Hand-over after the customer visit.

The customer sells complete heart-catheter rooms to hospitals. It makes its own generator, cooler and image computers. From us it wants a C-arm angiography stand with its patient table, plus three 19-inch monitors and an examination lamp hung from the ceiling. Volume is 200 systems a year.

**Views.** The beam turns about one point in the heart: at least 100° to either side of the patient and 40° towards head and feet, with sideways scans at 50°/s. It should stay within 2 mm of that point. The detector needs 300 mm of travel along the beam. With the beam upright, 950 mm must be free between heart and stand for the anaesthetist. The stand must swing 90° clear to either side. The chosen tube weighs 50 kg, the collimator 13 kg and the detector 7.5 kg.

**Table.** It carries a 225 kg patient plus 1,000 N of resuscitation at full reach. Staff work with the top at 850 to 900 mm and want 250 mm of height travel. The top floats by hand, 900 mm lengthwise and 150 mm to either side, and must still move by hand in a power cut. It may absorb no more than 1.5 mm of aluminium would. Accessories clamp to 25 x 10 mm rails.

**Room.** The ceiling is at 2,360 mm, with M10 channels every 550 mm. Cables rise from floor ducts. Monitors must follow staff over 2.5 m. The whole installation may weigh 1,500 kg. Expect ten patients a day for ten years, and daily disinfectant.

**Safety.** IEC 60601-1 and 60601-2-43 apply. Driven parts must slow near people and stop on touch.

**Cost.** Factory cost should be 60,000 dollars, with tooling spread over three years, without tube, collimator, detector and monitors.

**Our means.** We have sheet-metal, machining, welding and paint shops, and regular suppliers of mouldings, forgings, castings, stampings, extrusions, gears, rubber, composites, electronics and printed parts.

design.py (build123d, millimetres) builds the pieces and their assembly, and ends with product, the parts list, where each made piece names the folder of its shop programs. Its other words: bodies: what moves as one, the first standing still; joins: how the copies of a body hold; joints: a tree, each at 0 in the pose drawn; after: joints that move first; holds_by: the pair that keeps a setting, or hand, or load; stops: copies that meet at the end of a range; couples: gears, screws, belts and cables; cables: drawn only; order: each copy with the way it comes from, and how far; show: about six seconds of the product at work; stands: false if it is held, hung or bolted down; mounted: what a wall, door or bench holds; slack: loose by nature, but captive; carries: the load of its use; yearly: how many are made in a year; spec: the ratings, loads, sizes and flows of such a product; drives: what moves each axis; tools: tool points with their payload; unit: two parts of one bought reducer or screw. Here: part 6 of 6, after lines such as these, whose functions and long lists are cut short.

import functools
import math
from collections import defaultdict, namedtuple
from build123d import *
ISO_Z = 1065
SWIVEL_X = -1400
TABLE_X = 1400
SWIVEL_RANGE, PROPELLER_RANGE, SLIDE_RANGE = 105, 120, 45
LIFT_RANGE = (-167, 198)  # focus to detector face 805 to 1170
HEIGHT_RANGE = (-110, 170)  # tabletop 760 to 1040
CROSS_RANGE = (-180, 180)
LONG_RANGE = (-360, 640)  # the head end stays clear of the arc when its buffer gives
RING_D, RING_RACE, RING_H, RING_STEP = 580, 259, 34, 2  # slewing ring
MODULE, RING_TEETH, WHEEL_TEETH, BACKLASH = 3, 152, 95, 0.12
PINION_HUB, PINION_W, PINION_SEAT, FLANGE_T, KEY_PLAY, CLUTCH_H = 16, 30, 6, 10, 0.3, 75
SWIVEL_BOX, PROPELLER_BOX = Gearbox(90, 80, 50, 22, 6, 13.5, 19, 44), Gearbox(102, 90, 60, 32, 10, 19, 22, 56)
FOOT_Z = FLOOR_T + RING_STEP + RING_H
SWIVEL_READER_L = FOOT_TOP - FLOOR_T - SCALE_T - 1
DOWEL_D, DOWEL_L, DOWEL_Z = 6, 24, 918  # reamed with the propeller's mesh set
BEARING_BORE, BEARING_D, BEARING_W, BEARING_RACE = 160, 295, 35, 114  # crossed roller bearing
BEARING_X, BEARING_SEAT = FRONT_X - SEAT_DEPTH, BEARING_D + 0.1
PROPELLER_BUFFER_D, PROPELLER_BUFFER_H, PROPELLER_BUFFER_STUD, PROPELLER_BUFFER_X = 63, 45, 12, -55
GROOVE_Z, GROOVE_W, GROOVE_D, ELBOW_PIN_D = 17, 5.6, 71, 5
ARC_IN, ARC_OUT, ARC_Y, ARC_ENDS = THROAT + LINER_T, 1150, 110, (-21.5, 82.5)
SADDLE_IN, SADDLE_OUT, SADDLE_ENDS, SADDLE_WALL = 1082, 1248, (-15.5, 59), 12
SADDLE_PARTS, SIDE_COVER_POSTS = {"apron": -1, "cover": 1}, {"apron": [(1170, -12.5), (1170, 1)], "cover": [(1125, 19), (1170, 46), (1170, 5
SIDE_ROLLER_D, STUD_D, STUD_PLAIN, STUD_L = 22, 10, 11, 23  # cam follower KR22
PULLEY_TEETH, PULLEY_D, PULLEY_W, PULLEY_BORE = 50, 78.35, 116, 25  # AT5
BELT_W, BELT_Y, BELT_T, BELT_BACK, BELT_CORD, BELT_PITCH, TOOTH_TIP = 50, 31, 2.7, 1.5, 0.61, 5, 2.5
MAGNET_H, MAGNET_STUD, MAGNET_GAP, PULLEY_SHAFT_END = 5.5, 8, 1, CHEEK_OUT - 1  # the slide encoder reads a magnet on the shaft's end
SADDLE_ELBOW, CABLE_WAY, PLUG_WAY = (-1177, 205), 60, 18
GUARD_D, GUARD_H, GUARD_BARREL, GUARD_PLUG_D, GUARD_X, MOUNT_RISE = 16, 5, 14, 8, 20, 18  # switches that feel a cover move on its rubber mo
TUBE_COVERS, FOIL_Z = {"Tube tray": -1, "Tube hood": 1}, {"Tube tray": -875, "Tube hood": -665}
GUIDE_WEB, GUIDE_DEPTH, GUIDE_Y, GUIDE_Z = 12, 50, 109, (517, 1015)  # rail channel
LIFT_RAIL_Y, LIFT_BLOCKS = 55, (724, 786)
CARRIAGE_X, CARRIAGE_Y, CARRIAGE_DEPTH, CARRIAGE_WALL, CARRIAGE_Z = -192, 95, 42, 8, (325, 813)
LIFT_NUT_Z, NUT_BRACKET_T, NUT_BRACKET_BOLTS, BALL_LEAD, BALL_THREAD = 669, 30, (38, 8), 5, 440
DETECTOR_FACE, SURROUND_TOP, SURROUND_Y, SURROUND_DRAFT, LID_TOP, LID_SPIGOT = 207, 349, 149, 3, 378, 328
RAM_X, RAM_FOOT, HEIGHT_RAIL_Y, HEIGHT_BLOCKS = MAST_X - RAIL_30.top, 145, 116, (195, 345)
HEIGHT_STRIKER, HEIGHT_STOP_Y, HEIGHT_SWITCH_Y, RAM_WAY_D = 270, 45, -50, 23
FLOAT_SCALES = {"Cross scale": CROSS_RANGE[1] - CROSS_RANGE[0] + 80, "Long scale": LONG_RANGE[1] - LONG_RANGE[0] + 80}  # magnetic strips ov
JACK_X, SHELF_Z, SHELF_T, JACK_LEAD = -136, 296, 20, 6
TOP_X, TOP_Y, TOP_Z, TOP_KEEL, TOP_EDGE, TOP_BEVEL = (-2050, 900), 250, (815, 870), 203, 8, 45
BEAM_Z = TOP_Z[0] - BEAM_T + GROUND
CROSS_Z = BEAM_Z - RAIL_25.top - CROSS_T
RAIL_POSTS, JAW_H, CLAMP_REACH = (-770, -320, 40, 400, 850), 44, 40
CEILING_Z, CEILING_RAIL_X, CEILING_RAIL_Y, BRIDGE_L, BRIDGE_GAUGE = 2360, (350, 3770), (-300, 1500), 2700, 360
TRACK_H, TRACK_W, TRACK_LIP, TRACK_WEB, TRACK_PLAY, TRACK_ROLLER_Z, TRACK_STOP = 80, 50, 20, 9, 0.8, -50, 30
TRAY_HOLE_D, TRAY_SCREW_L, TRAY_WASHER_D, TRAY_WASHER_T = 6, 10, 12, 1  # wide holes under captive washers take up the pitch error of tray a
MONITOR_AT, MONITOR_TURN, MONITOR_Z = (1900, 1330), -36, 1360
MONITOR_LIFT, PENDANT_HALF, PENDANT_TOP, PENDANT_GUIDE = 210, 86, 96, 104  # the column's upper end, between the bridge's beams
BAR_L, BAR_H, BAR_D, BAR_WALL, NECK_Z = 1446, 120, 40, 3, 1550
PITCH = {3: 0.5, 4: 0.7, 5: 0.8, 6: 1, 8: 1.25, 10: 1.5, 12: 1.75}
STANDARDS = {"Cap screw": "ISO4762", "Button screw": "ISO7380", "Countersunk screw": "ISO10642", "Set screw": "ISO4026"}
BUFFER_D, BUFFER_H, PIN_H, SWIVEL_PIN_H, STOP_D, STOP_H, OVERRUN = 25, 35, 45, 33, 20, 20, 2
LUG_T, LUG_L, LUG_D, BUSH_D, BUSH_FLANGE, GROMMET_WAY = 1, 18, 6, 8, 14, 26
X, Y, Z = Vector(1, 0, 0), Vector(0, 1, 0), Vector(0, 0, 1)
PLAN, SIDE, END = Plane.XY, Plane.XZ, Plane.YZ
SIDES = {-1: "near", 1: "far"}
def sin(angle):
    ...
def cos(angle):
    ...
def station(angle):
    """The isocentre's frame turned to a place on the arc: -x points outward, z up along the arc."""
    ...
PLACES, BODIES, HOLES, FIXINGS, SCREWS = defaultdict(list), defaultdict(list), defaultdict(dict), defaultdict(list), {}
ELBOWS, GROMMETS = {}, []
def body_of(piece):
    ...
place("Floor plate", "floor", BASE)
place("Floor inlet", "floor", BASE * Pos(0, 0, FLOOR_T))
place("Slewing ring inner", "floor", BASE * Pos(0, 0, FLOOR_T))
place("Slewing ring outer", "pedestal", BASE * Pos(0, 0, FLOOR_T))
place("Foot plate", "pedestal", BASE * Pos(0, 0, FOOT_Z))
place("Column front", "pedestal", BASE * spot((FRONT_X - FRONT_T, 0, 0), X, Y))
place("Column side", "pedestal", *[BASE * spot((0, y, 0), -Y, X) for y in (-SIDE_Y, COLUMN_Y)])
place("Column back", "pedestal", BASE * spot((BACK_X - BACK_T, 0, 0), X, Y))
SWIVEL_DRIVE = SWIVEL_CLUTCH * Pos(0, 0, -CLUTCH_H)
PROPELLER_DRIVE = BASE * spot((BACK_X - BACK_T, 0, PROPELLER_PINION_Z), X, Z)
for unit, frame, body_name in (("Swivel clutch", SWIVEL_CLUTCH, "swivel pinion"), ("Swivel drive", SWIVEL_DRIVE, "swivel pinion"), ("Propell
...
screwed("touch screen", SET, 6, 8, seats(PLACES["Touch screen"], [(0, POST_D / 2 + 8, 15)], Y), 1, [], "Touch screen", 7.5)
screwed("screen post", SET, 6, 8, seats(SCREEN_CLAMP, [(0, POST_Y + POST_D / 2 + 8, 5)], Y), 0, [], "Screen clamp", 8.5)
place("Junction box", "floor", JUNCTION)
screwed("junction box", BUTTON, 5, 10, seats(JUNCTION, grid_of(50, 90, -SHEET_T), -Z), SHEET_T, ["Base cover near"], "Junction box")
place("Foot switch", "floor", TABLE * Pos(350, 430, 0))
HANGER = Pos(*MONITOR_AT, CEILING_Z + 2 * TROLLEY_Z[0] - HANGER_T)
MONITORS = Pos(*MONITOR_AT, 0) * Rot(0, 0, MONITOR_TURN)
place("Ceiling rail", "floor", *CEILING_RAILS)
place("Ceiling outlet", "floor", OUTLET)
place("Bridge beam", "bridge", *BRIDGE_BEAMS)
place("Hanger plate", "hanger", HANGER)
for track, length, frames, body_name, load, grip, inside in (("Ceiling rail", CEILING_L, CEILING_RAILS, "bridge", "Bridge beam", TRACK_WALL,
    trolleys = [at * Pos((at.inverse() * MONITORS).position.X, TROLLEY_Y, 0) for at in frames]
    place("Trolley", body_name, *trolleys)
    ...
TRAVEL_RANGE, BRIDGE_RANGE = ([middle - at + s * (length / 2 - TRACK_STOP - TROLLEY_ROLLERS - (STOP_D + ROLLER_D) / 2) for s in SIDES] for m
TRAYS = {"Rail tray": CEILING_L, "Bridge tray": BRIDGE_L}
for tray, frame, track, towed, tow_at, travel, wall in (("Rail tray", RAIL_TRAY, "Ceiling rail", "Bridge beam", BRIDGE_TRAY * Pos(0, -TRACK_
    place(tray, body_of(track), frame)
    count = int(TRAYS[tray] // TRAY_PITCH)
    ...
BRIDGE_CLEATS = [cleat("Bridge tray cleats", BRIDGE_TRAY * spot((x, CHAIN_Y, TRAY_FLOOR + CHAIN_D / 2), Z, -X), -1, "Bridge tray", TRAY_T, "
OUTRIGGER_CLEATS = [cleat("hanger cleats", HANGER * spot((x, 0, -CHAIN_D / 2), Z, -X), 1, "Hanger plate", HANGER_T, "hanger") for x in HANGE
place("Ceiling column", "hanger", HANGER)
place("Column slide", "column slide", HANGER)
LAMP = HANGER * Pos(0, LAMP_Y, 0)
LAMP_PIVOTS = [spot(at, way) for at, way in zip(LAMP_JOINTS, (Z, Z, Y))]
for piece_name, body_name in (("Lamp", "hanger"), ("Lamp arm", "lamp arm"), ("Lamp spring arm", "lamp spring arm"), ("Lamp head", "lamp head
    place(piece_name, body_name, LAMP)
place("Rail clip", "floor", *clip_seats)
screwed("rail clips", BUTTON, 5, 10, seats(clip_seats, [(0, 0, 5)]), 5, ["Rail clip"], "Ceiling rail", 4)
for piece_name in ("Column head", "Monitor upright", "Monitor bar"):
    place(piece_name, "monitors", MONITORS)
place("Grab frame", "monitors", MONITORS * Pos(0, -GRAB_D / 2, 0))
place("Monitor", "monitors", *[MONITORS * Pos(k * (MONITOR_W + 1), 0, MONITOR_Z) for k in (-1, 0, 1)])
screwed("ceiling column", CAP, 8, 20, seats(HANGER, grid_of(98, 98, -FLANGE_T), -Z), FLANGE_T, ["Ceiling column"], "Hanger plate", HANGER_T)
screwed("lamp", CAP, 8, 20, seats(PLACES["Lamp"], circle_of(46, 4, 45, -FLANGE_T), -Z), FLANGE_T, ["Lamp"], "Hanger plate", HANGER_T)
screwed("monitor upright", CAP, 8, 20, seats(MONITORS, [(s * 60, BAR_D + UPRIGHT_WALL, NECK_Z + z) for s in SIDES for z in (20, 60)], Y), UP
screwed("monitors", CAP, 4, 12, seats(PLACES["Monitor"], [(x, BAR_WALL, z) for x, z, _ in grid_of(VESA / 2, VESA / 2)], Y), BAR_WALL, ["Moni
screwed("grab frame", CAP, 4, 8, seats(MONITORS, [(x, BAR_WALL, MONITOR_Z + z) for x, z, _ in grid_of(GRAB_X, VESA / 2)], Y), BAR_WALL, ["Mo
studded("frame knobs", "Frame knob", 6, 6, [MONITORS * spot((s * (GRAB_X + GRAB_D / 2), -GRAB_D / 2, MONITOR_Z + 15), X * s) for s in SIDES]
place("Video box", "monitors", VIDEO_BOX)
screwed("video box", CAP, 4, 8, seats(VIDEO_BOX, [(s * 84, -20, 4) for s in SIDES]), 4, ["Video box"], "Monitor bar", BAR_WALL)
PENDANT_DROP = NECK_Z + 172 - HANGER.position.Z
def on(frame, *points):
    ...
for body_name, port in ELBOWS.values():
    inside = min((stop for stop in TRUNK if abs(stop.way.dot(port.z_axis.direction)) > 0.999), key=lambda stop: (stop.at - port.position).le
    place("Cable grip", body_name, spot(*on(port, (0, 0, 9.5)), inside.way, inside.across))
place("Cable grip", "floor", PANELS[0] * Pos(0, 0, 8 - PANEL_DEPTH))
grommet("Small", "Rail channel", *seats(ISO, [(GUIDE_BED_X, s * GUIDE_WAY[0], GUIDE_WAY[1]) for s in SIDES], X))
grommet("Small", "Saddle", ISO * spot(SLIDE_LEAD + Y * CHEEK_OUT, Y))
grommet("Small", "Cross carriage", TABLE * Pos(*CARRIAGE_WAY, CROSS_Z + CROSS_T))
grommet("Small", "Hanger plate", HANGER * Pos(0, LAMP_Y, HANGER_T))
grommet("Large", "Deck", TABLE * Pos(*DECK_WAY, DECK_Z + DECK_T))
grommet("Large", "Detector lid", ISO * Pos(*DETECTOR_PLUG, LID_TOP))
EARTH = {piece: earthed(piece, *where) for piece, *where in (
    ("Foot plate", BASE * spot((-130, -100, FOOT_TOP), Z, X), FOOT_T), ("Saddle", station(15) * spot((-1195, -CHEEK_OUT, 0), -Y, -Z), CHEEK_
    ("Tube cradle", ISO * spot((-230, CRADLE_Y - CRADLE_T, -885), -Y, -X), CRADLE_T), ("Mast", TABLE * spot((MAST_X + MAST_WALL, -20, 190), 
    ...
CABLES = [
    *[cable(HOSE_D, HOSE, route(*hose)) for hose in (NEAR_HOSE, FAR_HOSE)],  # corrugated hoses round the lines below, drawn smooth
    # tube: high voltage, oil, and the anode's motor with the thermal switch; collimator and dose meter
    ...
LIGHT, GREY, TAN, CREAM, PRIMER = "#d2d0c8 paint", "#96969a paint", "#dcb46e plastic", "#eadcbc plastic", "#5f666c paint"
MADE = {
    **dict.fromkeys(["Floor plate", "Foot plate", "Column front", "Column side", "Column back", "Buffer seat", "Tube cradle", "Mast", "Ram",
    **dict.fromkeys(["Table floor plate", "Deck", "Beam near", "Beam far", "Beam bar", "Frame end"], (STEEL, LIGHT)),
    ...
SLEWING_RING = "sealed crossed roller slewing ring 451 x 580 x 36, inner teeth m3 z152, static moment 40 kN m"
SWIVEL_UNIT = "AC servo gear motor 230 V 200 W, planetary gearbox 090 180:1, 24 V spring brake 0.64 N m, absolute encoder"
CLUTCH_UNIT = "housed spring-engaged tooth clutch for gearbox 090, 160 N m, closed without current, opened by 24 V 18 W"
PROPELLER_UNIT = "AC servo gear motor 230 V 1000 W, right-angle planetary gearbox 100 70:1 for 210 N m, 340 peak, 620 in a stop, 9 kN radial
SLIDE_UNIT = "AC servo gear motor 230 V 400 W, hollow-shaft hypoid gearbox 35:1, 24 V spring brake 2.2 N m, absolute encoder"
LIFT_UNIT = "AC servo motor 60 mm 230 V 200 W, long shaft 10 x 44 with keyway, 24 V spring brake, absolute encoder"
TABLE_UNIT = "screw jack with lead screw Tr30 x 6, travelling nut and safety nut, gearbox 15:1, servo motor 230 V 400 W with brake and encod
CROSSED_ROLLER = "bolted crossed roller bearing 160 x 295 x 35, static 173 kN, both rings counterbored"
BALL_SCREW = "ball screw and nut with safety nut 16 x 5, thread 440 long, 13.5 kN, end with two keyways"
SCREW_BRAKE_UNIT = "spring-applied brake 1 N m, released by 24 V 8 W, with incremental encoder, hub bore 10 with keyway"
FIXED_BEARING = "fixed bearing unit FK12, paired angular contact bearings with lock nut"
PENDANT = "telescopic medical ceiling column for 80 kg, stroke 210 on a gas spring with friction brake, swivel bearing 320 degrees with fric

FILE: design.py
LAMP_UNIT = "LED examination lamp on a jointed arm with friction brakes and stops, 230 V 30 W"
SLIDE_BELT = "open timing belt AT5, 50 wide, polyurethane with steel cords, 7 kN allowed"
BOUGHT = {  # name as sold, material, finish, grams
    "Slewing ring inner": (SLEWING_RING, "bearing steel", "ground steel", 12400), "Slewing ring outer": (SLEWING_RING, "bearing steel", "ground steel", 13600),
    "Swivel drive": (SWIVEL_UNIT, "steel", "black paint", 4700), "Swivel drive shaft": (SWIVEL_UNIT, "steel", "ground steel", 450),
    "Propeller drive": (PROPELLER_UNIT, "steel", "black paint", 12500), "Propeller drive shaft": (PROPELLER_UNIT, "steel", "ground steel", 750),
    "Swivel clutch": (CLUTCH_UNIT, "steel", "black paint", 3000), "Swivel clutch shaft": (CLUTCH_UNIT, "steel", "ground steel", 650),
    "Screw brake": (SCREW_BRAKE_UNIT, "steel", "black paint", 320), "Screw brake hub": (SCREW_BRAKE_UNIT, "steel", "bright steel", 50),
    "Slide drive": (SLIDE_UNIT, "steel", "black paint", 4900), "Slide drive shaft": (SLIDE_UNIT, "steel", "ground steel", 430),
    "Lift motor": (LIFT_UNIT, "steel", "black paint", 1350), "Lift motor shaft": (LIFT_UNIT, "steel", "ground steel", 150),
    "Table drive": (TABLE_UNIT, "steel", "black paint", 5600), "Table screw": (TABLE_UNIT, "steel", "bright steel", 3000), "Table nut": (TABLE_UNIT, "bronze", "bronze", 850),
    "Propeller bearing outer": (CROSSED_ROLLER, "bearing steel", "ground steel", 6600), "Propeller bearing inner": (CROSSED_ROLLER, "bearing steel", "ground steel", 4800),
    "Ball screw": (BALL_SCREW, "bearing steel", "bright steel", 690), "Ball nut": (BALL_SCREW, "bearing steel", "grey steel", 250),
    "Screw bearing": (FIXED_BEARING, "steel", "blackened steel", 190), "Screw bearing sleeve": (FIXED_BEARING, "steel", "ground steel", 55),
    "Slide belt": (SLIDE_BELT, "TPU", "#d8d6cc plastic", 470), "Slide belt loop": (SLIDE_BELT, "TPU", "#d8d6cc plastic", 40),
    "Slide pulley": ("timing pulley AT5, 50 teeth, for two belts of 50, with flared flanges, bore 25 with keyway", "aluminium", "aluminium", 1400),
    "Lift pulley": ("timing pulley HTD 5M, 20 teeth, bore 10 with keyway, tapped M4", "aluminium", "aluminium", 28),
    "Lift belt": ("timing belt HTD 5M, 9 wide, endless, 230 long, 46 teeth", "rubber", "black rubber", 9),
    "Load roller": ("cam follower KRE40, eccentric collar, sealed, static 23 kN", "bearing steel", "ground steel", 255),
    "Trolley roller": ("cam follower KRE40 with polyamide tyre, eccentric collar, sealed, 2 kN", "bearing steel", "black plastic", 210),
    **dict.fromkeys(["Side roller", "Trolley guide"], ("cam follower KR22, sealed, static 5 kN", "bearing steel", "ground steel", 45)), "Side roller nut": ("thin lock nut M10 x 1", "steel", "zinc steel", 7),
    **dict.fromkeys(["Roller nut", "Trolley nut"], ("thin lock nut M18 x 1.5", "steel", "zinc steel", 25)),
    "Ceiling column": (PENDANT, "aluminium", LIGHT, 6000), "Column slide": (PENDANT, "aluminium", LIGHT, 10000), "Column head": (PENDANT, "aluminium", LIGHT, 12000),
    "Monitor": ("19 inch medical monitor, 230 V 60 W, DVI, VESA 100", "ABS", "#2c2e32 plastic", 7000), "Video box": ("medical video splitter, fibre input for three pictures, three DVI outputs, 230 V 10 W", "aluminium", LIGHT, 2000),
    **{name: (LAMP_UNIT, "aluminium", "#e6e4dc paint", grams) for name, grams in (("Lamp", 1100), ("Lamp arm", 3600), ("Lamp spring arm", 2100), ("Lamp head", 4200))},
    "Rail clip": ("screw-on cable cleat 80 x 26", "PA6", "black plastic", 10), "Frame knob": ("cylindrical handle 28 x 75 with guard, stud M6", "PA6", TAN, 65),
    "Ceiling outlet": ("ceiling outlet box with glands for mains 230 V, fused 4 A, for the video fibre from the cabinets, and for earth", "ABS", "#e6e4dc plastic", 180), "Tube plug": ("soft ribbed plug for tube 20 x 2", "TPE", "grey plastic", 3),
    "Cable clamp": ("cable clamp block 40 x 44 x 30, bores 10, 8 and 5, M4 inserts, takes an energy chain's end link", "PA6", "black plastic", 55),
    "Foot switch": ("foot switch with three pedals, 24 V, IPX8", "aluminium", "#b9b9b4 paint", 2200),
    "Pulley key": ("parallel key DIN 6885 8 x 7 x 50", "steel", "bright steel", 21), "Drive key": ("parallel key DIN 6885 6 x 6 x 40", "steel", "bright steel", 11), "Lift key": ("parallel key DIN 6885 3 x 3 x 12", "steel", "bright steel", 1),
    "Slide encoder": ("incremental magnetic encoder, on-axis, 24 V, tracks A and B", "aluminium", "black paint", 70),
    "Encoder magnet": ("encoder magnet 6 x 2.5, diametral, in a non-magnetic hexagon screw M6 x 8", "stainless steel", "stainless steel", 5),
    "Angle scale": ("self-adhesive magnetic scale ring 164 x 204, with an incremental and an absolute track", "stainless steel", "blackened steel", 110),
    "Angle reader": ("magnetic read head M12, 24 V, tracks A and B", "brass", "nickel", 25),
    "Swivel reader": ("absolute magnetic read head M12 x 63, lock nut, 24 V, CAN", "brass", "nickel", 40),
    "Proximity switch": ("inductive proximity switch M12 x 54, 4 mm range, lock nut, 24 V", "brass", "nickel", 30), "Limit switch": ("inductive proximity switch M12 x 23, 4 mm range, lock nut, 24 V", "brass", "nickel", 18),
    "Rubber buffer": ("rubber buffer 25 x 35, stud M8", "rubber", "black rubber", 32), "End stop": ("urethane-jacketed steel stop pin 20 x 20, stud M8, 10.9", "steel", "black plastic", 37),
    "Propeller buffer": ("polyurethane buffer 63 x 45 between steel plates, 95 Shore A, stud M10, takes 350 J in 13 at 55 kN", "rubber", "#d9c27a plastic", 345),
    "Float buffer": ("polyurethane buffer 25 x 40, 80 Shore A, stud M8, takes 20 J in 15", "rubber", "#d9c27a plastic", 32),
    **{name: (f"urethane-jacketed steel stop pin 25 x {h}, stud M12, 10.9", "steel", "black plastic", 3 * h + 18) for name, h in (("Stop pin", PIN_H), ("Swivel pin", SWIVEL_PIN_H), ("Striker pin", SWIVEL_PIN_H))},
    "Cover mount": ("hollow cone rubber mount 20 x 18, M5 stud and socket, yields 10 any way at 6 N/mm", "rubber", "black rubber", 8), "Guard plug": ("soft push-in plug for a hole of 8, bore 3", "TPE", "#96969a plastic", 1),
    "Guard switch": ("limit switch M12 x 1 with a telescopic spring rod, 2 NC, opens when the rod moves 2 any way, overtravel 9, 24 V", "brass", "nickel", 18),
    "Tube foil": ("capacitive proximity sensor 24 V on a self-adhesive electrode foil 160 x 80, shielded behind, range 100", "PET", "copper", 12),
    "Guard foil": ("capacitive proximity sensor 24 V with self-adhesive electrode foil 252 x 252, range 100", "PET", "copper", 45),
    "Vent eyelet": ("self-adhesive mattress vent eyelet 16", "brass", "blackened steel", 2), "Drape stud": ("button 14 x 5, stud M5", "stainless steel", "stainless steel", 5),
    "Blanking plug": ("soft push-in blanking plug for a hole of 8", "TPE", "#96969a plastic", 1),
    "Recess cup": ("soft recessed blanking plug for a hole of 38", "TPE", "#96969a plastic", 6), "Screw cap": ("self-adhesive screw cover cap 24 x 5", "PVC", "black plastic", 2),
    "Flanged bush": ("flanged compression limiter 6.2 x 8 x 4", "steel", "zinc steel", 2), "Idler shim": ("shim ring DIN 988 8 x 14", "steel", "bright steel", 1),
    "Washer screw M4x10": ("button head socket screw M4x10 with captive washer 12 x 1", "steel", "zinc steel", 2),
    "Elbow pin": ("round-head grooved pin ISO 8746 5 x 8", "steel", "zinc steel", 2), "Earth lug": ("earth ring terminal M5, 4 mm2, toothed", "copper", "tin", 2),
    "Hose gland": ("snap-in gland that grips a corrugated hose of 72", "TPE", "#8e8e92 plastic", 14), "Cable grip": ("split multi-hole cable gland insert 66 x 16", "rubber", "black rubber", 40),
    **{f"{size} grommet": (f"push-in cable grommet for a hole of {way}", "rubber", "black rubber", way // 9) for size, way in (("Small", PLUG_WAY), ("Large", GROMMET_WAY))},
    "Foot spacer": ("spacer sleeve 5.3 x 10 x 7", "aluminium", "aluminium", 1),
    "Rail spacer": ("spacer sleeve 6.4 x 16 x 10", "stainless steel", "stainless steel", 13), "Board post": ("male-female hexagon standoff M3 x 10 + 6", "brass", "brass", 2),
    **{f"Standoff {h}": (f"male-female hexagon standoff M5 x {h} + 8", "steel", "zinc steel", round(0.43 * h)) for h in (15, 20, 25, 35, 45)},
    **{f"{name} {part}": (f"profile rail and carriage {size}, {length} long", "bearing steel", "ground steel", grams) for name, size, length, per_mm, runner in
       (("Lift", "15, standard", GUIDE_Z[1] - GUIDE_Z[0], 1.45, 180), ("Height", "30 with rollers, low, static 82 kN", HEIGHT_RAIL_L, 4.41, 750),
        ("Cross", "25, long and low, static 49 kN", CROSS_RAIL_L, 3.21, 570), ("Long", "25, long and low, static 49 kN", LONG_RAIL_L, 3.21, 570)) for part, grams in (("rail", round(length * per_mm)), ("block", runner))},
    "X ray tube": ("rotating-anode X-ray tube assembly 125 kV, 200 mm anode, lead-lined, oil-cooled", "aluminium", "#e4e0d0 paint", 50000),
    "Collimator": ("motorised cardiac collimator with copper filters, 24 V", "aluminium", "dark grey paint", 13000),
    "Dose meter": ("dose-area-product chamber 144 x 144 x 18", "PC", "clear", 350),
    "Flat detector": ("flat X-ray detector, 250 mm diagonal, 184 um pixels, 24 V", "aluminium", "dark grey paint", 7500), "Scatter grid": ("anti-scatter grid 220 x 220", "aluminium", "black paint", 550),
    "Floor connector": ("floor supply inlet panel, 150 across, with keyed sockets and earth bar, 325 V d.c. 25 A and 24 V, fused in the cabinet", "aluminium", "aluminium", 900),
    "Floor inlet": ("floor inlet panel, 150 across, with a gland bore of 66 for through cables and hoses, keyed sockets 325 V d.c. 25 A and 24 V, and earth bar", "aluminium", "aluminium", 650),
    "Tabletop": ("X-ray tabletop 2950 x 500 x 55 for 325 kg, carbon-fibre skins of 2 on PMI foam, EI 140 kN m2, potted inserts for M10, 1 mm aluminium equivalent", "carbon fibre", "#bfc0be paint", 14000),
    "Float brake": ("electromagnetic rail brake 120 x 44 x 36, poles float 1 mm, pull 1800 N, holds 450 N on 24 V 12 W, free without current, with terminals for a read head", "steel", "zinc steel", 1250),
    "Float reader": ("absolute magnetic read head 36 x 10 x 33, 24 V, CAN", "aluminium", "black paint", 35),
    **{name: (f"self-adhesive absolute magnetic strip 10 x 2, {length} long", "stainless steel", "blackened steel", round(0.095 * length)) for name, length in FLOAT_SCALES.items()},
    "Control module": ("tableside control desk with two joysticks, warning buzzer and rail clamp, 24 V", "ABS", "#c9c6bc plastic", 1500),
    "Stop button": ("emergency stop station, 40 mm head, 2 NC, with rail clamp", "ABS", "#c8372d plastic", 300),
    "Review console": ("tableside console with display and rail clamp, 24 V", "ABS", "#d8d6d0 plastic", 3200),
    "Touch screen": ("10 inch medical touch screen with pole clamp, 24 V", "ABS", "#d8d6d0 plastic", 1900),
    "Junction box": ("patient-cable junction box with sockets, wired through to one 12-core cable", "aluminium", LIGHT, 5000),
}

STANDARD = {"Nut M4": "ISO4032 M4", "Dowel pin": f"ISO2338 {DOWEL_D}x{DOWEL_L}", "Pulley bearing outer": "BEARING 6004", "Pulley bearing inner": "BEARING 6004", "Idler bearing": "BEARING 6002", **{name: f"{STANDARDS[kind]} M{d}x{length}" for name, (kind, d, length) in SCREWS.items()}}
OWN_THREADS = {  # male or not, diameter, pitch, from z, to z
    "Rubber buffer": (True, 8, 1.25, 0, -12), "Float buffer": (True, 8, 1.25, 0, -10), "Propeller buffer": (True, 10, 1.5, 0, -PROPELLER_BUFFER_STUD), "End stop": (True, 8, 1.25, 0, -8), **dict.fromkeys(["Stop pin", "Swivel pin", "Striker pin"], (True, 12, 1.75, 0, -15)), **dict.fromkeys(["Cover mount", "Drape stud"], (True, 5, 0.8, 0, -8)), "Guard switch": (True, 12, 1, 0, -GUARD_BARREL), "Board post": (True, 3, 0.5, 0, -6), **{f"Standoff {h}": (True, 5, 0.8, 0, -8) for h in (15, 20, 25, 35, 45)},
    "Proximity switch": (True, 12, 1, 0, -44), "Limit switch": (True, 12, 1, 0, -13), "Angle reader": (True, 12, 1, 0, -20), "Swivel reader": (True, 12, 1, 0, -SWIVEL_READER_L), "Frame knob": (True, 6, 1, 0, -6), "Encoder magnet": (True, 6, 1, 0, -MAGNET_STUD),
    **dict.fromkeys(["Side roller", "Trolley guide"], (True, STUD_D, 1, -STUD_PLAIN, -STUD_L)), "Side roller nut": (False, STUD_D, 1, 0, 5), "Washer screw M4x10": (True, 4, PITCH[4], 0, TRAY_WASHER_T - TRAY_SCREW_L),
    **dict.fromkeys(["Load roller", "Trolley roller"], (True, 18, 1.5, -15, -34)), **dict.fromkeys(["Roller nut", "Trolley nut"], (False, 18, 1.5, 0, 9)),
    "Ball screw": (True, 16, BALL_LEAD, -FLANGE_T, -FLANGE_T - BALL_THREAD), "Ball nut": (False, 16, BALL_LEAD, -FLANGE_T, 50), "Table screw": (True, 30, JACK_LEAD, 100, 545), "Table nut": (False, 30, JACK_LEAD, -38, 32),
}


def entry(piece):
    if piece in MADE:
        return {"folder": piece.lower().replace(" ", "_"), "material": MADE[piece][0], "finish": MADE[piece][1]}
    if piece in STANDARD:
        return {"bought": STANDARD[piece]}
    threads = [{"male": False, "d": h.tap, "pitch": h.pitch, "from": list(h.at.position), "to": list((h.at * Pos(0, 0, -h.tap_depth)).position)} for h in HOLES[piece].values() if h.tap]
    if piece in OWN_THREADS:
        male, d, pitch, z0, z1 = OWN_THREADS[piece]
        threads.append({"male": male, "d": d, "pitch": pitch, "from": [0, 0, z0], "to": [0, 0, z1]})
    return {**dict(zip(("bought", "material", "finish", "grams"), BOUGHT[piece])), **({"threads": threads} if threads else {}), **({"flexible": True} if "belt" in piece else {})}


def every(*pieces):
    return [name for piece in pieces for name in ([f"{piece}-{k + 1}" for k in range(len(PLACES[piece]))] if piece in PLACES else [piece])]


def put(names, way=None, travel=60, **more):
    names = every(*([names] if isinstance(names, str) else names))
    return [{"put": names, **({"from": [round(v, 5) for v in way], "travel": travel} if way is not None else {}), **more}]


def fasten(*joints, travel=0, then=None):
    """Drives in the screws of these joints, all that point one way in one step; `then` is the way out of a hollow."""
    steps = defaultdict(list)
    for joint in joints:
        for name, seat, length in FIXINGS[joint]:
            steps[joint, tuple(round(v, 5) + 0 for v in seat.z_axis.direction), travel or length + 5].append(name)
    return [step for (_, way, far), names in steps.items() for step in (put(names, path=[list(Vector(way) * far), list(then)]) if then else put(names, way, far))]


def one_by_one(piece, travel, axis="z_axis", way=1):
    return [step for name, at in zip(every(piece), PLACES[piece]) for step in put(name, getattr(at, axis).direction * way, travel)]


def group(name, *steps):
    return [{"group": name, "steps": [step for part in steps for step in part]}]


def rails_on(name, way, along, travel):
    """The rails are screwed down, and then their blocks are run on from one end."""
    blocks = sorted(every(f"{name} block"), key=lambda copy: PLACES[f"{name} block"][int(copy[-1]) - 1].position.dot(along))
    return put(f"{name} rail", way) + fasten(f"{name} rails") + put(blocks[:2], along, travel) + put(blocks[2:], along, travel)


def earth(piece):
    return fasten(piece + " lug", piece + " earth")


def cover_on(joint, piece, way, travel):
    return fasten(joint + " posts") + put(piece, way, travel) + fasten(joint)


OUTWARD, ALONG, BEHIND = -PULLEY.y_axis.direction, PULLEY.x_axis.direction, MONITORS.y_axis.direction
ORDER = [
    put("Floor plate"), put("Floor inlet", Z), put("Angle scale-1", Z), fasten("floor inlet", "levelling", "swivel stops"), put("Cable grip-5", Z, 50),
    put(["Slewing ring inner", "Slewing ring outer"], Z), fasten("ring inner"),
    group("column", put("Foot plate"), put("Column front", Z), put("Column side-1", -Y), put("Buffer seat-1", Y), put("Buffer seat-2", Y), put("Column side-2", Y), fasten("swivel lug", "swivel switch")),
    put("@column", Z, 100), fasten("ring outer"), earth("Foot plate"),
    group("swivel drive", put(["Swivel clutch", "Swivel clutch shaft"]), put("Pinion", -Z), fasten("swivel pinion"), put(["Swivel drive", "Swivel drive shaft"], Z)), put("@swivel drive", Z, 300), fasten("swivel drive"),
    put(["Propeller bearing outer", "Propeller bearing inner"], X), fasten("bearing outer"),
    *[group(f"idler {k}", put(f"Idler-{k}"), put(f"Idler axle-{k}", Y, 160), put(f"Idler bearing-{2 * k - 1}", -Y, 90), put(f"Idler bearing-{2 * k}", Y, 90), put(f"Idler shim-{2 * k - 1}", -Y, 10), put(f"Idler shim-{2 * k}", Y, 10)) for k in (1, 2)],
    *[group(f"guide {k + 1}", put(f"Side roller block-{k + 1}"), put(f"Side roller-{k + 1}", at.z_axis.direction, 30), put(f"Side roller nut-{k + 1}", -at.z_axis.direction, 15), put(f"Guide shim-{k + 1}", at.x_axis.direction, 10)) for k, at in enumerate(GUIDE_SEATS)],
    group("pulley shaft", put("Pulley shaft"), put("Pulley key", ALONG, 15)),
    group("saddle", put("Saddle"), put("Propeller shaft", -X, 30), fasten("saddle hub"),
          put("Slide pulley", -OUTWARD, 420), put("@pulley shaft", Y, 280),
          put(["Pulley bearing outer-1", "Pulley bearing inner-1"], -Y, 30), put(["Pulley bearing outer-2", "Pulley bearing inner-2"], Y, 130), fasten("slide pulley", travel=400), put("Drive key", ALONG, 15),
          fasten("encoder magnet"), put("Slide encoder", -Y, 20), fasten("slide encoder", "Saddle grommets"), earth("Saddle"), put("Slide belt loop", in_place="threaded"), put("@idler 1", -OUTWARD, 200), put("@idler 2", -OUTWARD, 200), fasten("idlers", "slide stops", "slide switches"),
          one_by_one("Load roller", 45), one_by_one("Roller nut", 25), *[put(f"@guide {k + 1}", -at.x_axis.direction, 30) for k, at in enumerate(GUIDE_SEATS)], fasten("side roller blocks")),
    put("@saddle", X, 250), fasten("bearing inner"), fasten("propeller stops", then=X * -200),
    group("wheel", put("Propeller wheel"), put("Angle scale-2", -X, 20), put("Stop lug", X, 20), fasten("propeller lug", "propeller flag")), put("@wheel", path=[[-11, 0, 0], [0, 0, 400]]), fasten("wheel"),
    group("propeller drive", put(["Propeller drive", "Propeller drive shaft"]), put("Propeller pinion", X), fasten("propeller pinion"), put("Column back", X, 80), fasten("propeller drive"), cover_on("stand board", "Interface board-1", -X, 30)),
    put("@propeller drive", -X, 200), fasten("column back", "propeller sensors"), put("Dowel pin", -X, 30),
    group("arc", put("Arc"), one_by_one("Side race", 40),
          *[put(f"{race}-{k + 1}", path=[list(OUTWARD * lift), [0, 40 * s, 0]]) for race, lift in (("Inner race", 5), ("Outer race", -5)) for k, s in enumerate(SIDES)],
          put("Arc liner", Vector(cos(20), 0, -sin(20)), 100), one_by_one("Arc end plate", 30), fasten("Arc end plate", "belt jacks", "near slide lug")),
    put("@arc", Z, 200, turn={"at": [0, 0, ISO_Z], "axis": [0, 1, 0], "angle": 86}), fasten("far slide lug"),
    group("lower arm", put("Lower arm"), put("Arm liner", Vector(cos(50), 0, sin(50))), put("Elbow spigot-4", Y, 20), fasten("arm port"), put("Tube cradle", X), fasten("cradle"), earth("Tube cradle")),
    put("@lower arm", Vector(cos(19), 0, sin(19))), fasten("Lower arm"), put("Gusset", Vector(cos(68), 0, -sin(68))), fasten("Gusset"),

    one_by_one("Arc shoe", 30), fasten("Arc shoe"), put("Slide belt", in_place="threaded"), one_by_one("Belt clamp", 30), fasten("belt clamps"),  # the belts were laid round the pulley in the open saddle; now their ends are drawn out along the arc
    put("X ray tube", Z, 260), fasten("tube"), put("Collimator", Z), fasten("collimator"), put("Dose meter", Z), fasten("dose meter"),
    group("lift drive", put("Lift head"), put(["Screw bearing", "Screw bearing sleeve"], -Z, 40), fasten("screw bearing"), put(["Lift motor", "Lift motor shaft"], -Z), fasten("lift motor", "lift buffer")),
    group("ball screw", put(["Ball screw", "Ball nut"]), put("Nut bracket", Z, 320), fasten("ball nut"), put("@lift drive", Z, 200), put(["Lift key-1", "Lift key-3"], X, 10), put("Lift pulley", Z, 45), fasten("lift pulleys", travel=20),
          put("Lift belt", in_place="wound"), put("Lift key-2", X, 10), cover_on("screw brake", ["Screw brake", "Screw brake hub"], Z, 30)),
    group("carriage", put("Lift carriage"), fasten("lift striker"), put("Detector lid", X), fasten("detector lid", "drape stud", "Detector lid grommets")),
    group("lift", put("Rail channel"), rails_on("Lift", X, Z, 340), fasten("lift stop", "Rail channel grommets"), put("@carriage", X), fasten("Lift blocks"), put("@ball screw", X, 120), fasten("lift head", "nut bracket")),
    put("@lift", X, 150), fasten("rail channel", travel=160), put("Column sleeve", X, 140), fasten("column sleeve"),
    put("Flat detector", -Z), fasten("detector"), put("Scatter grid", -Z, 20), fasten("grid"), group("surround", put("Detector surround"), put("Guard foil", Z, 150)), cover_on("Detector surround", "@surround", -Z, 130),
    put("Lift cover", X, 420), fasten("lift cover"), one_by_one("Handle", 30), fasten("handles"),
    *[group(cover.lower(), put(cover), fasten(cover + " foils", then=Z * -way * 200)) for cover, way in TUBE_COVERS.items()],
    fasten("Tube tray posts"), put("@tube tray", path=[[0, 0, -50], [620, 0, 0]]), fasten("Tube tray"), cover_on("Tube hood", "@tube hood", Z, 320), put("Beam window", Z, 20),
    *[cover_on(f"Saddle {part} {name}", f"Saddle {part} {name}", Y * s, 120) for s, name in SIDES.items() for part in SADDLE_PARTS],
    put(["Slide drive", "Slide drive shaft"], Y, 120), fasten("slide drive"), cover_on("drive cover", "Drive cover", Y, 200),
    put("Tail cap", -station(SADDLE_ENDS[0]).z_axis.direction, 30), fasten("tail cap bushes", "tail cap", travel=280),
    group("duct", put("Cable duct"), put("Elbow spigot-2", -Y, 20), put("Elbow spigot-3", Y, 20), fasten("near port", "far port"), 
          *[put(nut, path=[[0, -8 * s, 0], list(Vector(*(port.position - at.position)).project_to_plane(SIDE)), [0, 80 * s, 0]]) for s, port in SADDLE_PORTS.items() for nut, at, _ in FIXINGS[f"{SIDES[s]} port nuts"]]), put("@duct", Vector(-cos(13), 0, sin(13)), 220), fasten("cable duct bushes", "cable duct", travel=130),
    one_by_one("Foot spacer", 20), *[put(f"Foot cover {name}", Y * s, 340) + fasten(f"Foot cover {name}") for s, name in SIDES.items()],
    *[cover_on(f"Front cover {name}", f"Front cover {name}", Y * s, 320) for s, name in SIDES.items()],
    cover_on("port ring", "Port ring", -Y, 30), put("Elbow spigot-1", -Y, 20), fasten("pedestal port"),
    *[put(grip, at.z_axis.direction, 30) for grip, at in zip(every("Cable grip"), PLACES["Elbow spigot"])], one_by_one("Hose elbow", 40), fasten("elbow pins"), one_by_one("Hose gland", 20),
    fasten("Rear cover near posts"), put("Rear cover near", path=[[0, -18, 1.5], [-450, 0, 0]]), fasten("Rear cover near"), cover_on("Rear cover far", "Rear cover far", Y, 320), fasten("recesses"),
    group("table base", put("Table floor plate"), put("Mast", Z)), put("@table base", Z), put("Floor connector", Z), fasten("table connector"), earth("Mast"), cover_on("table board", "Interface board-2", X, 120),
    put(["Table drive", "Table screw", "Table nut"], Z), fasten("table drive"), rails_on("Height", -X, Z, 460), fasten("lower stop", "lower stop screws", "height switches", "plinth posts"),
    group("ram", put("Ram"), put("Nut shelf", -X, 120), put("Deck", Z), fasten("height striker", "height striker screws", "height flag", "cross striker"), put("Float brake-1", Z), put("Float reader-1", Z), fasten("cross brake", "cross reader", "Deck grommets"), earth("Deck")),
    put("@ram", Z, 480), fasten("Height blocks", travel=360), fasten("table nut", travel=50, then=X * -250), put(FIXINGS["upper stop"][0][0], path=[[-2, 0, 0], [0, 0, 110], [350, 0, 0]]), fasten("upper stop screws", travel=450),
    *[group(f"beam {name}", put(f"Beam {name}"), put(f"Beam bar-{k + 1}", Y * s)) for k, (s, name) in enumerate(SIDES.items())],
    group("top", put("Tabletop"), put("Tabletop cap", -X), put("@beam near", -Z), put("@beam far", -Z), fasten("tabletop"), put("Long scale", -Z, 20), rails_on("Long", -Z, X, 900), fasten("long stops", "long stops screws"), put("Frame end", X), fasten("frame end"), earth("Beam bar"),
          *[put(every("Rail spacer")[k * len(RAIL_POSTS):(k + 1) * len(RAIL_POSTS)], Y * s, 20) for k, s in enumerate(SIDES)], one_by_one("Side rail", 20), fasten("side rails")),
    group("float", put("Cross carriage"), put("Float brake-2", Z), put("Float reader-2", Z), put("Cross scale", -Z, 20), fasten("long brake", "long reader", "long striker", "long striker screws", "long buffers", "Cross carriage grommets"), earth("Cross carriage"), rails_on("Cross", -Z, Y, 400), fasten("cross stops"), put("@top", Z), fasten("Long blocks")),
    put("@float", Z), fasten("Cross blocks"),
    *[put(f"Plinth-{k + 1}", Y * s, 340) for k, s in enumerate(SIDES)], fasten("plinth"),
    fasten("sleeve covers posts", "base covers posts"), *[put(f"Sleeve cover {name}", Y * s, 220) for s, name in SIDES.items()], fasten("sleeve covers"),
    group("base cover", put("Base cover near"), put("Junction box", X), fasten("junction box"), earth("Base cover near")), put("@base cover", -Y, 240), put("Base cover far", Y, 240), fasten("base covers"), *[put(f"Base shield-{k + 1}", Y * s, 20) for k, s in enumerate(SIDES)],
    *[put(f"Head cover {name}", Y * s, 260) + put(f"Carriage cover-{k + 1}", Y * s, 300) for k, (s, name) in enumerate(SIDES.items())], fasten("head covers", "head cover plug", "carriage covers"), one_by_one("Screw cap", 10),
    put("Stop button", -X, 800), *[put(f"Control module-{k}", -X, 700) for k in (3, 2, 1)], put("Review console", X, 400),
    put("Screen clamp", X, 340), fasten("rail clamps"), put("Screen post", Z), fasten("screen post"), put("Tube plug", -Z, 20), put("Touch screen", Z, 80), fasten("touch screen"), put("Mattress", Z, 40), one_by_one("Vent eyelet", 60), put("Foot switch", Z),
    *[group(f"trolley {k + 1}", put(f"Trolley-{k + 1}"), put(every("Trolley roller")[2 * k:2 * k + 2], -at.y_axis.direction, 40), put(every("Trolley nut")[2 * k:2 * k + 2], at.y_axis.direction, 25), put(every("Trolley guide")[2 * k:2 * k + 2], Z, 30))
      for k, at in enumerate(PLACES["Trolley"])],
    *[group(tray.lower(), put(tray), fasten(tray + " cleats", tray + " cleats screws")) + group(f"tow {k}", put(f"Tow arm-{k}"), fasten(tray + " tow cleats", tray + " tow cleats screws")) for k, tray in enumerate(TRAYS, 1)],
    group("hanger", put("Hanger plate"), put("@trolley 3", Z), put("@trolley 4", Z), fasten("Hanger plate", "Hanger plate grommets", "hanger cleats", "hanger cleats screws"), earth("Hanger plate")),
    group("bridge", put("Bridge beam"), put("@trolley 1", Z), put("@trolley 2", Z), fasten("Bridge beam"), put("@hanger", Y, 1000), fasten("Bridge beam stops", travel=30),
          put("@bridge tray", X), fasten("Bridge tray"), earth("Bridge tray"), put("@tow 2", Z), fasten("Bridge tray tow")),
    put("Ceiling rail", Z), put("Ceiling outlet", Z), put("@bridge", X, 1100), fasten("Ceiling rail stops", travel=30), one_by_one("Rail clip", 15), fasten("rail clips"),
    put("@rail tray", Y, 450), fasten("Rail tray"), earth("Rail tray"), put("@tow 1", path=[[0, 0, 10], [0, 300, 0]]), fasten("Rail tray tow"),
    put(["Ceiling column", "Column slide", "Column head"], -Z, 120), fasten("ceiling column"), put(["Lamp", "Lamp arm", "Lamp spring arm", "Lamp head"], -Z), fasten("lamp"),
    group("monitor frame", put("Monitor upright"), put("Monitor bar", -BEHIND)), put("@monitor frame", BEHIND, 100), fasten("monitor upright"),
    put("Monitor", -BEHIND), fasten("monitors"), put("Grab frame", -BEHIND, 120), fasten("grab frame", "frame knobs"), put("Video box", BEHIND), fasten("video box"),
]
ISO_AT = [0, 0, ISO_Z]
SLIDE_RATIO = (ARC_OUT + BELT_T - BELT_BACK + BELT_CORD) / (PULLEY_D / 2 + BELT_CORD)

product = {
    "name": "Floor-mounted cardiac angiography C-arm with patient table",
    "yearly": 200,
    "pieces": {piece: entry(piece) for piece in PLACES},
    "bodies": dict(BODIES),

    "joins": [
        *[[a, b, "weld"] for a, b in (("Column front-1", "Foot plate-1"), ("Mast-1", "Table floor plate-1"), ("Nut shelf-1", "Ram-1"), ("Deck-1", "Ram-1"), ("Beam bar-1", "Beam near-1"), ("Beam bar-2", "Beam far-1"), ("Monitor bar-1", "Monitor upright-1"))],  # fillet welds
        *[[side, other, "weld"] for side in every("Column side") for other in ("Foot plate-1", "Column front-1")],
        *[[*pair, "weld"] for pair in (*zip(every("Buffer seat"), every("Column side")), every("Buffer seat"))],  # fillets of 8 at the sides, a full V seam at the ridge
        *[[strip, "Arc-1", "glue"] for strip in every("Inner race", "Outer race", "Side race", "Arc liner")],
        ["Arm liner-1", "Lower arm-1", "glue"], ["Angle scale-2", "Propeller wheel-1", "glue"], ["Beam window-1", "Tube hood-1", "glue"], ["Tabletop cap-1", "Tabletop-1", "glue"],
        ["Cross scale-1", "Cross carriage-1", "glue"], ["Long scale-1", "Beam near-1", "glue"],
        ["Angle scale-1", "Floor plate-1", "glue"], ["Guard foil-1", "Detector surround-1", "glue"], *[[foil, f"{cover}-1", "glue"] for cover in TUBE_COVERS for foil, *_ in FIXINGS[cover + " foils"]],
        *[[f"Base shield-{k + 1}", f"Base cover {name}-1", "glue"] for k, name in enumerate(SIDES.values())],
        *[[f"Screw cap-{k + 1}", ("Lift carriage-1", "Carriage cover-1", "Carriage cover-2")[k // 2], "glue"] for k in range(len(PLACES["Screw cap"]))],
        *[[*pair, "press"] for pair in zip(every("Dowel pin"), every("Column side"))],
        *[[ring, "Saddle-1", "press"] for ring in every("Pulley bearing outer")], *[[ring, "Pulley shaft-1", "press"] for ring in every("Pulley bearing inner")],
        *[[f"Idler bearing-{k + 1}", f"{other}-{k // 2 + 1}", "press"] for k in range(4) for other in ("Idler", "Idler axle")],
        ["Screw bearing sleeve-1", "Ball screw-1", "press"],  # a close fit, drawn against the shoulder by the unit's lock nut
        ["Tube plug-1", "Screen post-1", "press"],
        *[[f"Elbow pin-{k + 1}", f"Hose elbow-{k // 2 + 1}", "press"] for k in range(len(PLACES["Elbow pin"]))],
        *[[*pair, "snap"] for pair in zip(every("Hose gland"), every("Hose elbow"))], *[[*pair, "press"] for pair in (*zip(every("Cable grip"), every("Elbow spigot", "Floor inlet")), *GROMMETS)],
        ["Mattress-1", "Tabletop-1", "rests"], ["Vent eyelet-1", "Mattress-1", "glue"],
    ],
    "joints": [
        {"name": "swivel", "type": "hinge", "on": "floor", "moves": "pedestal", "at": [SWIVEL_X, 0, FOOT_Z - RING_H / 2], "axis": [0, 0, 1], "range": [-SWIVEL_RANGE, SWIVEL_RANGE]},
        {"name": "propeller", "type": "hinge", "on": "pedestal", "moves": "saddle", "at": [SWIVEL_X + BEARING_X + BEARING_W / 2, 0, ISO_Z], "axis": [1, 0, 0], "range": [-PROPELLER_RANGE, PROPELLER_RANGE], "after": {"detector lift": LIFT_RANGE[1]}},  # the detector backs off to pass the table
        {"name": "arc slide", "type": "hinge", "on": "saddle", "moves": "arc", "at": ISO_AT, "axis": [0, 1, 0], "range": [-SLIDE_RANGE, SLIDE_RANGE]},
        {"name": "detector lift", "type": "slide", "on": "arc", "moves": "detector", "at": [CARRIAGE_X, 0, ISO_Z + LIFT_BLOCKS[0]], "axis": [0, 0, 1], "range": list(LIFT_RANGE)},
        {"name": "table height", "type": "slide", "on": "floor", "moves": "ram", "at": [TABLE_X + RAM_X, 0, HEIGHT_STRIKER], "axis": [0, 0, 1], "range": list(HEIGHT_RANGE)},
        {"name": "cross float", "type": "slide", "on": "ram", "moves": "cross carriage", "at": [TABLE_X, 0, CROSS_Z], "axis": [0, 1, 0], "range": list(CROSS_RANGE), "holds_by": ["Float brake-1", "Cross carriage-1"]},
        {"name": "long float", "type": "slide", "on": "cross carriage", "moves": "top", "at": [TABLE_X, 0, BEAM_Z], "axis": [1, 0, 0], "range": list(LONG_RANGE), "holds_by": ["Float brake-2", "Beam near-1"]},
        {"name": "monitor travel", "type": "slide", "on": "floor", "moves": "bridge", "at": [*MONITOR_AT, CEILING_Z + TRACK_ROLLER_Z], "axis": [1, 0, 0], "range": TRAVEL_RANGE, "holds_by": "hand"},
        {"name": "monitor cross", "type": "slide", "on": "bridge", "moves": "hanger", "at": list(HANGER.position), "axis": [0, 1, 0], "range": BRIDGE_RANGE, "holds_by": "hand", "after": {"monitor height": MONITOR_LIFT}},
        {"name": "monitor height", "type": "slide", "on": "hanger", "moves": "column slide", "at": list(*on(HANGER, (0, 0, PENDANT_DROP / 2))), "axis": [0, 0, 1], "range": [0, MONITOR_LIFT], "holds_by": ["Ceiling column-1", "Column slide-1"]},
        {"name": "monitor turn", "type": "hinge", "on": "column slide", "moves": "monitors", "at": [*MONITOR_AT, NECK_Z + 220], "axis": [0, 0, 1], "range": [-160, 160], "holds_by": ["Column slide-1", "Column head-1"]},
        *[{"name": piece.lower(), "type": "hinge", "on": body_of(before), "moves": piece.lower(), "at": list((LAMP * at).position), "axis": list(at.z_axis.direction), "range": swing, "holds_by": every(before, piece)}
          for before, piece, at, swing in zip(("Lamp", "Lamp arm", "Lamp spring arm"), ("Lamp arm", "Lamp spring arm", "Lamp head"), LAMP_PIVOTS, ([-90, 45], [-90, 150], [-50, 50]))],
        *[{"name": body, "type": "hinge", "on": on, "moves": body, "at": list(at.position), "axis": list(axis)} for body, on, at, axis in (
            ("swivel pinion", "pedestal", SWIVEL_DRIVE, Z), ("propeller pinion", "pedestal", PROPELLER_DRIVE, X), ("slide pulley", "saddle", PULLEY, Y),
            ("lift screw", "arc", LIFT_SCREW, Z), ("lift rotor", "arc", LIFT_MOTOR, Z), ("table screw", "floor", JACK * Pos(0, 0, 60), Z))],
        *[{"name": elbow, "type": "hinge", "on": body, "moves": elbow, "at": list(*on(port, (0, 0, GROOVE_Z))), "axis": [0, 1, 0], "slack": True} for elbow, (body, port) in ELBOWS.items()],  # the hoses turn them
    ],
    "stops": [{"joint": "long float", "at": end, "between": [buffer, stop]} for end, buffer, (stop, *_) in zip(LONG_RANGE, every("Float buffer")[::-1], FIXINGS["long stops"])],
    "couples": [
        {"follows": "swivel pinion", "drive": "swivel", "ratio": -RING_TEETH / SWIVEL_BOX.teeth, "between": ["Pinion-1", "Slewing ring inner-1"]},
        {"follows": "propeller pinion", "drive": "propeller", "ratio": -WHEEL_TEETH / PROPELLER_BOX.teeth, "between": ["Propeller pinion-1", "Propeller wheel-1"]},
        {"follows": "slide pulley", "drive": "arc slide", "ratio": SLIDE_RATIO, "between": ["Slide pulley-1", "Slide belt-1"], "belt": "Slide belt loop-1"},  # each open belt is drawn as a run on the arc and a loop in the saddle
        {"follows": "lift screw", "drive": "detector lift", "ratio": -360 / BALL_LEAD, "between": ["Ball screw-1", "Ball nut-1"], "unit": True},
        {"follows": "lift rotor", "drive": "lift screw", "ratio": 1, "between": ["Lift pulley-2", "Lift pulley-1"], "belt": "Lift belt-1"},
        {"follows": "table screw", "drive": "table height", "ratio": -360 / JACK_LEAD, "between": ["Table screw-1", "Table nut-1"], "unit": True},
    ],
    # Supply, from the cabinets through the floor ducts:
    #   325 V d.c. link, 25 A peak: five servo amplifiers. Each has one hybrid cable (4 x 1.5 mm2 motor, 2 x 0.75 mm2 brake, a pair for the encoder) and a 24 V 1 A brake output:
    #     swivel 4.5 A peak, propeller 18 A, arc slide 8 A, detector lift 4.5 A, table height 8 A.
    #   24 V 5 A with the CAN bus, both stop channels and the pedal lines: one 12-core cable to J1 of each interface board. 24 V 4 A: detector (with its data), collimator and dose meter.
    #   Generator, 125 kV, 100 kW: anode and cathode cables. Cooler: two oil hoses. These, and the other lines to the arm, run unbroken through the grip in the floor inlet.
    #   230 V 3 A with earth, from the ceiling outlet through two energy chains and the column: monitors, video box and lamp.
    #   Video: one fibre cable from the image computers by the same way to the video box, and a DVI lead from there to each monitor.
    # Stand board: J4 swivel clutch (0.75 A), J5 the lift screw's brake (0.35 A) and encoder, J6 swivel switch, J7 and J8 propeller switches, J9 angle reader, J10 slide encoder,
    #   J11 and J12 slide switches, J13 the tube's guard and foils, J14 the detector's guard and foil, J15 and J16 swivel end switches, J17 swivel reader.
    #   The screw's brake falls with the supply, and when screw and motor disagree.
    # Table board: J4 and J5 float brakes (0.5 A each), each with its float's read head; J7 and J8 height switches; J2 control desks, console, touch screen, stop button and foot switch, through the junction box.
    #   The three pedals and their common are wired straight on to J1 and the generator.
    # Both boards are alike, so each leaves the other's sockets free; J3 is for programming. Behind the 3 A fuse each branch has its own: stop chain 0.25 A, sensors 0.5 A, brakes 1.5 A, desks 1.5 A.
    # Each board has two force-guided relays, one a stop channel, and reads both back. The stop button's two contacts hold in those of the table board, and the guard
    #   switches those of the stand board. Either channel stops all five amplifiers and lets the spring brakes fall; off a guard the drives then back away only at a crawl.
    #   The foils slow all drives to a crawl of 25 mm/s within 100 of a person; the tube needs 51 of these from full speed. From the crawl it stops in 1 of the covers' last 8.
    # The swivel clutch stays closed in every stop and without power, so the motor's brake stops the stand (920 N m, 9 at the isocentre) and holds it. It opens only while
    #   a desk's release key is held with the stand at rest; the swivel reader is on the ring's side of it and keeps the angle. After a stop or without power both float
    #   brakes are open, and the patient is drawn out by hand.
    # From the floats' read heads, the table's height and the stand's angles the amplifiers refuse any driven move that would bring arm and top together.
    #   When staff push either there by hand, the control desks' buzzers sound.
    # Table height has a limit switch at each end, and steel stops 2 beyond. The detector lift goes by two encoders within hard stops, without limit switches
    # Earth: a wire and a screw of its own on column, saddle, tube cradle, mast, base cover, deck, cross carriage and hanger, and through each chain's tray into its
    #   ceiling rail or bridge beam; the top's comes with the desks' cable.
    # The table's other sheet covers are earthed by their screws
    "cables": CABLES,
    "drives": [  # motor torque x ratio x efficiency
        {"joint": "swivel", "by": ["Swivel drive-1", "Swivel drive shaft-1"], "rated": 400, "peak": 900, "speed": 12, "brake": True},  # 0.64 N m x 180 x 8, held down by the amplifier's current limit
        {"joint": "propeller", "by": ["Propeller drive-1", "Propeller drive shaft-1"], "rated": 780, "peak": 1400, "speed": 55, "brake": True},  # 3.18 N m x 70 x 0.83 x 4.32 x 0.98; the peak is 331 N m at the gearbox, and its brake gives 315
        {"joint": "arc slide", "by": ["Slide drive-1", "Slide drive shaft-1"], "rated": 1070, "peak": 2100, "speed": 18, "brake": True},
        {"joint": "detector lift", "by": ["Lift motor-1", "Lift motor shaft-1"], "rated": 700, "peak": 2000, "speed": 150, "brake": True},  # 0.64 N m on a lead of 5, x 0.87
        {"joint": "table height", "by": ["Table drive-1", "Table screw-1"], "rated": 6500, "peak": 13000, "speed": 20, "brake": True},  # 1.27 N m x 15 on a lead of 6, x 0.33
    ],
    "tools": [{"on": "Detector surround-1", "at": [0, 0, ISO_Z + DETECTOR_FACE], "payload_kg": 0}, {"on": "Tabletop-1", "at": [300, 0, TOP_Z[1]], "payload_kg": 225}],
    "carries": [{"on": ["Mattress-1"], "newtons": 2250}],
    "order": [step for steps in ORDER for step in steps],
    "show": [
        {"move": {"swivel": 35}, "seconds": 1},
        {"move": {"swivel": 0, "table height": 60, "long float": 120, "cross float": 40, "detector lift": 150}, "seconds": 1.2},
        {"move": {"propeller": 45, "arc slide": 28, "arm elbow": -28}, "seconds": 1.3},
        {"move": {"propeller": -45, "arc slide": -28, "arm elbow": 105, "detector lift": 100}, "seconds": 2},
        {"move": {"propeller": 0, "arc slide": 0, "arm elbow": 0, "detector lift": 0, "table height": 0, "long float": 0, "cross float": 0}, "seconds": 1.3},
    ],
    "stands": False,
    "mounted": every("Floor plate", "Table floor plate", "Ceiling rail", "Ceiling outlet"),
    "spec": {
        "grams": 1110000,
        "loads": [{"on": "Mattress-1", "newtons": 3250, "way": [0, 0, -1]}],  # the heaviest patient, and 1000 N of resuscitation
    },
}
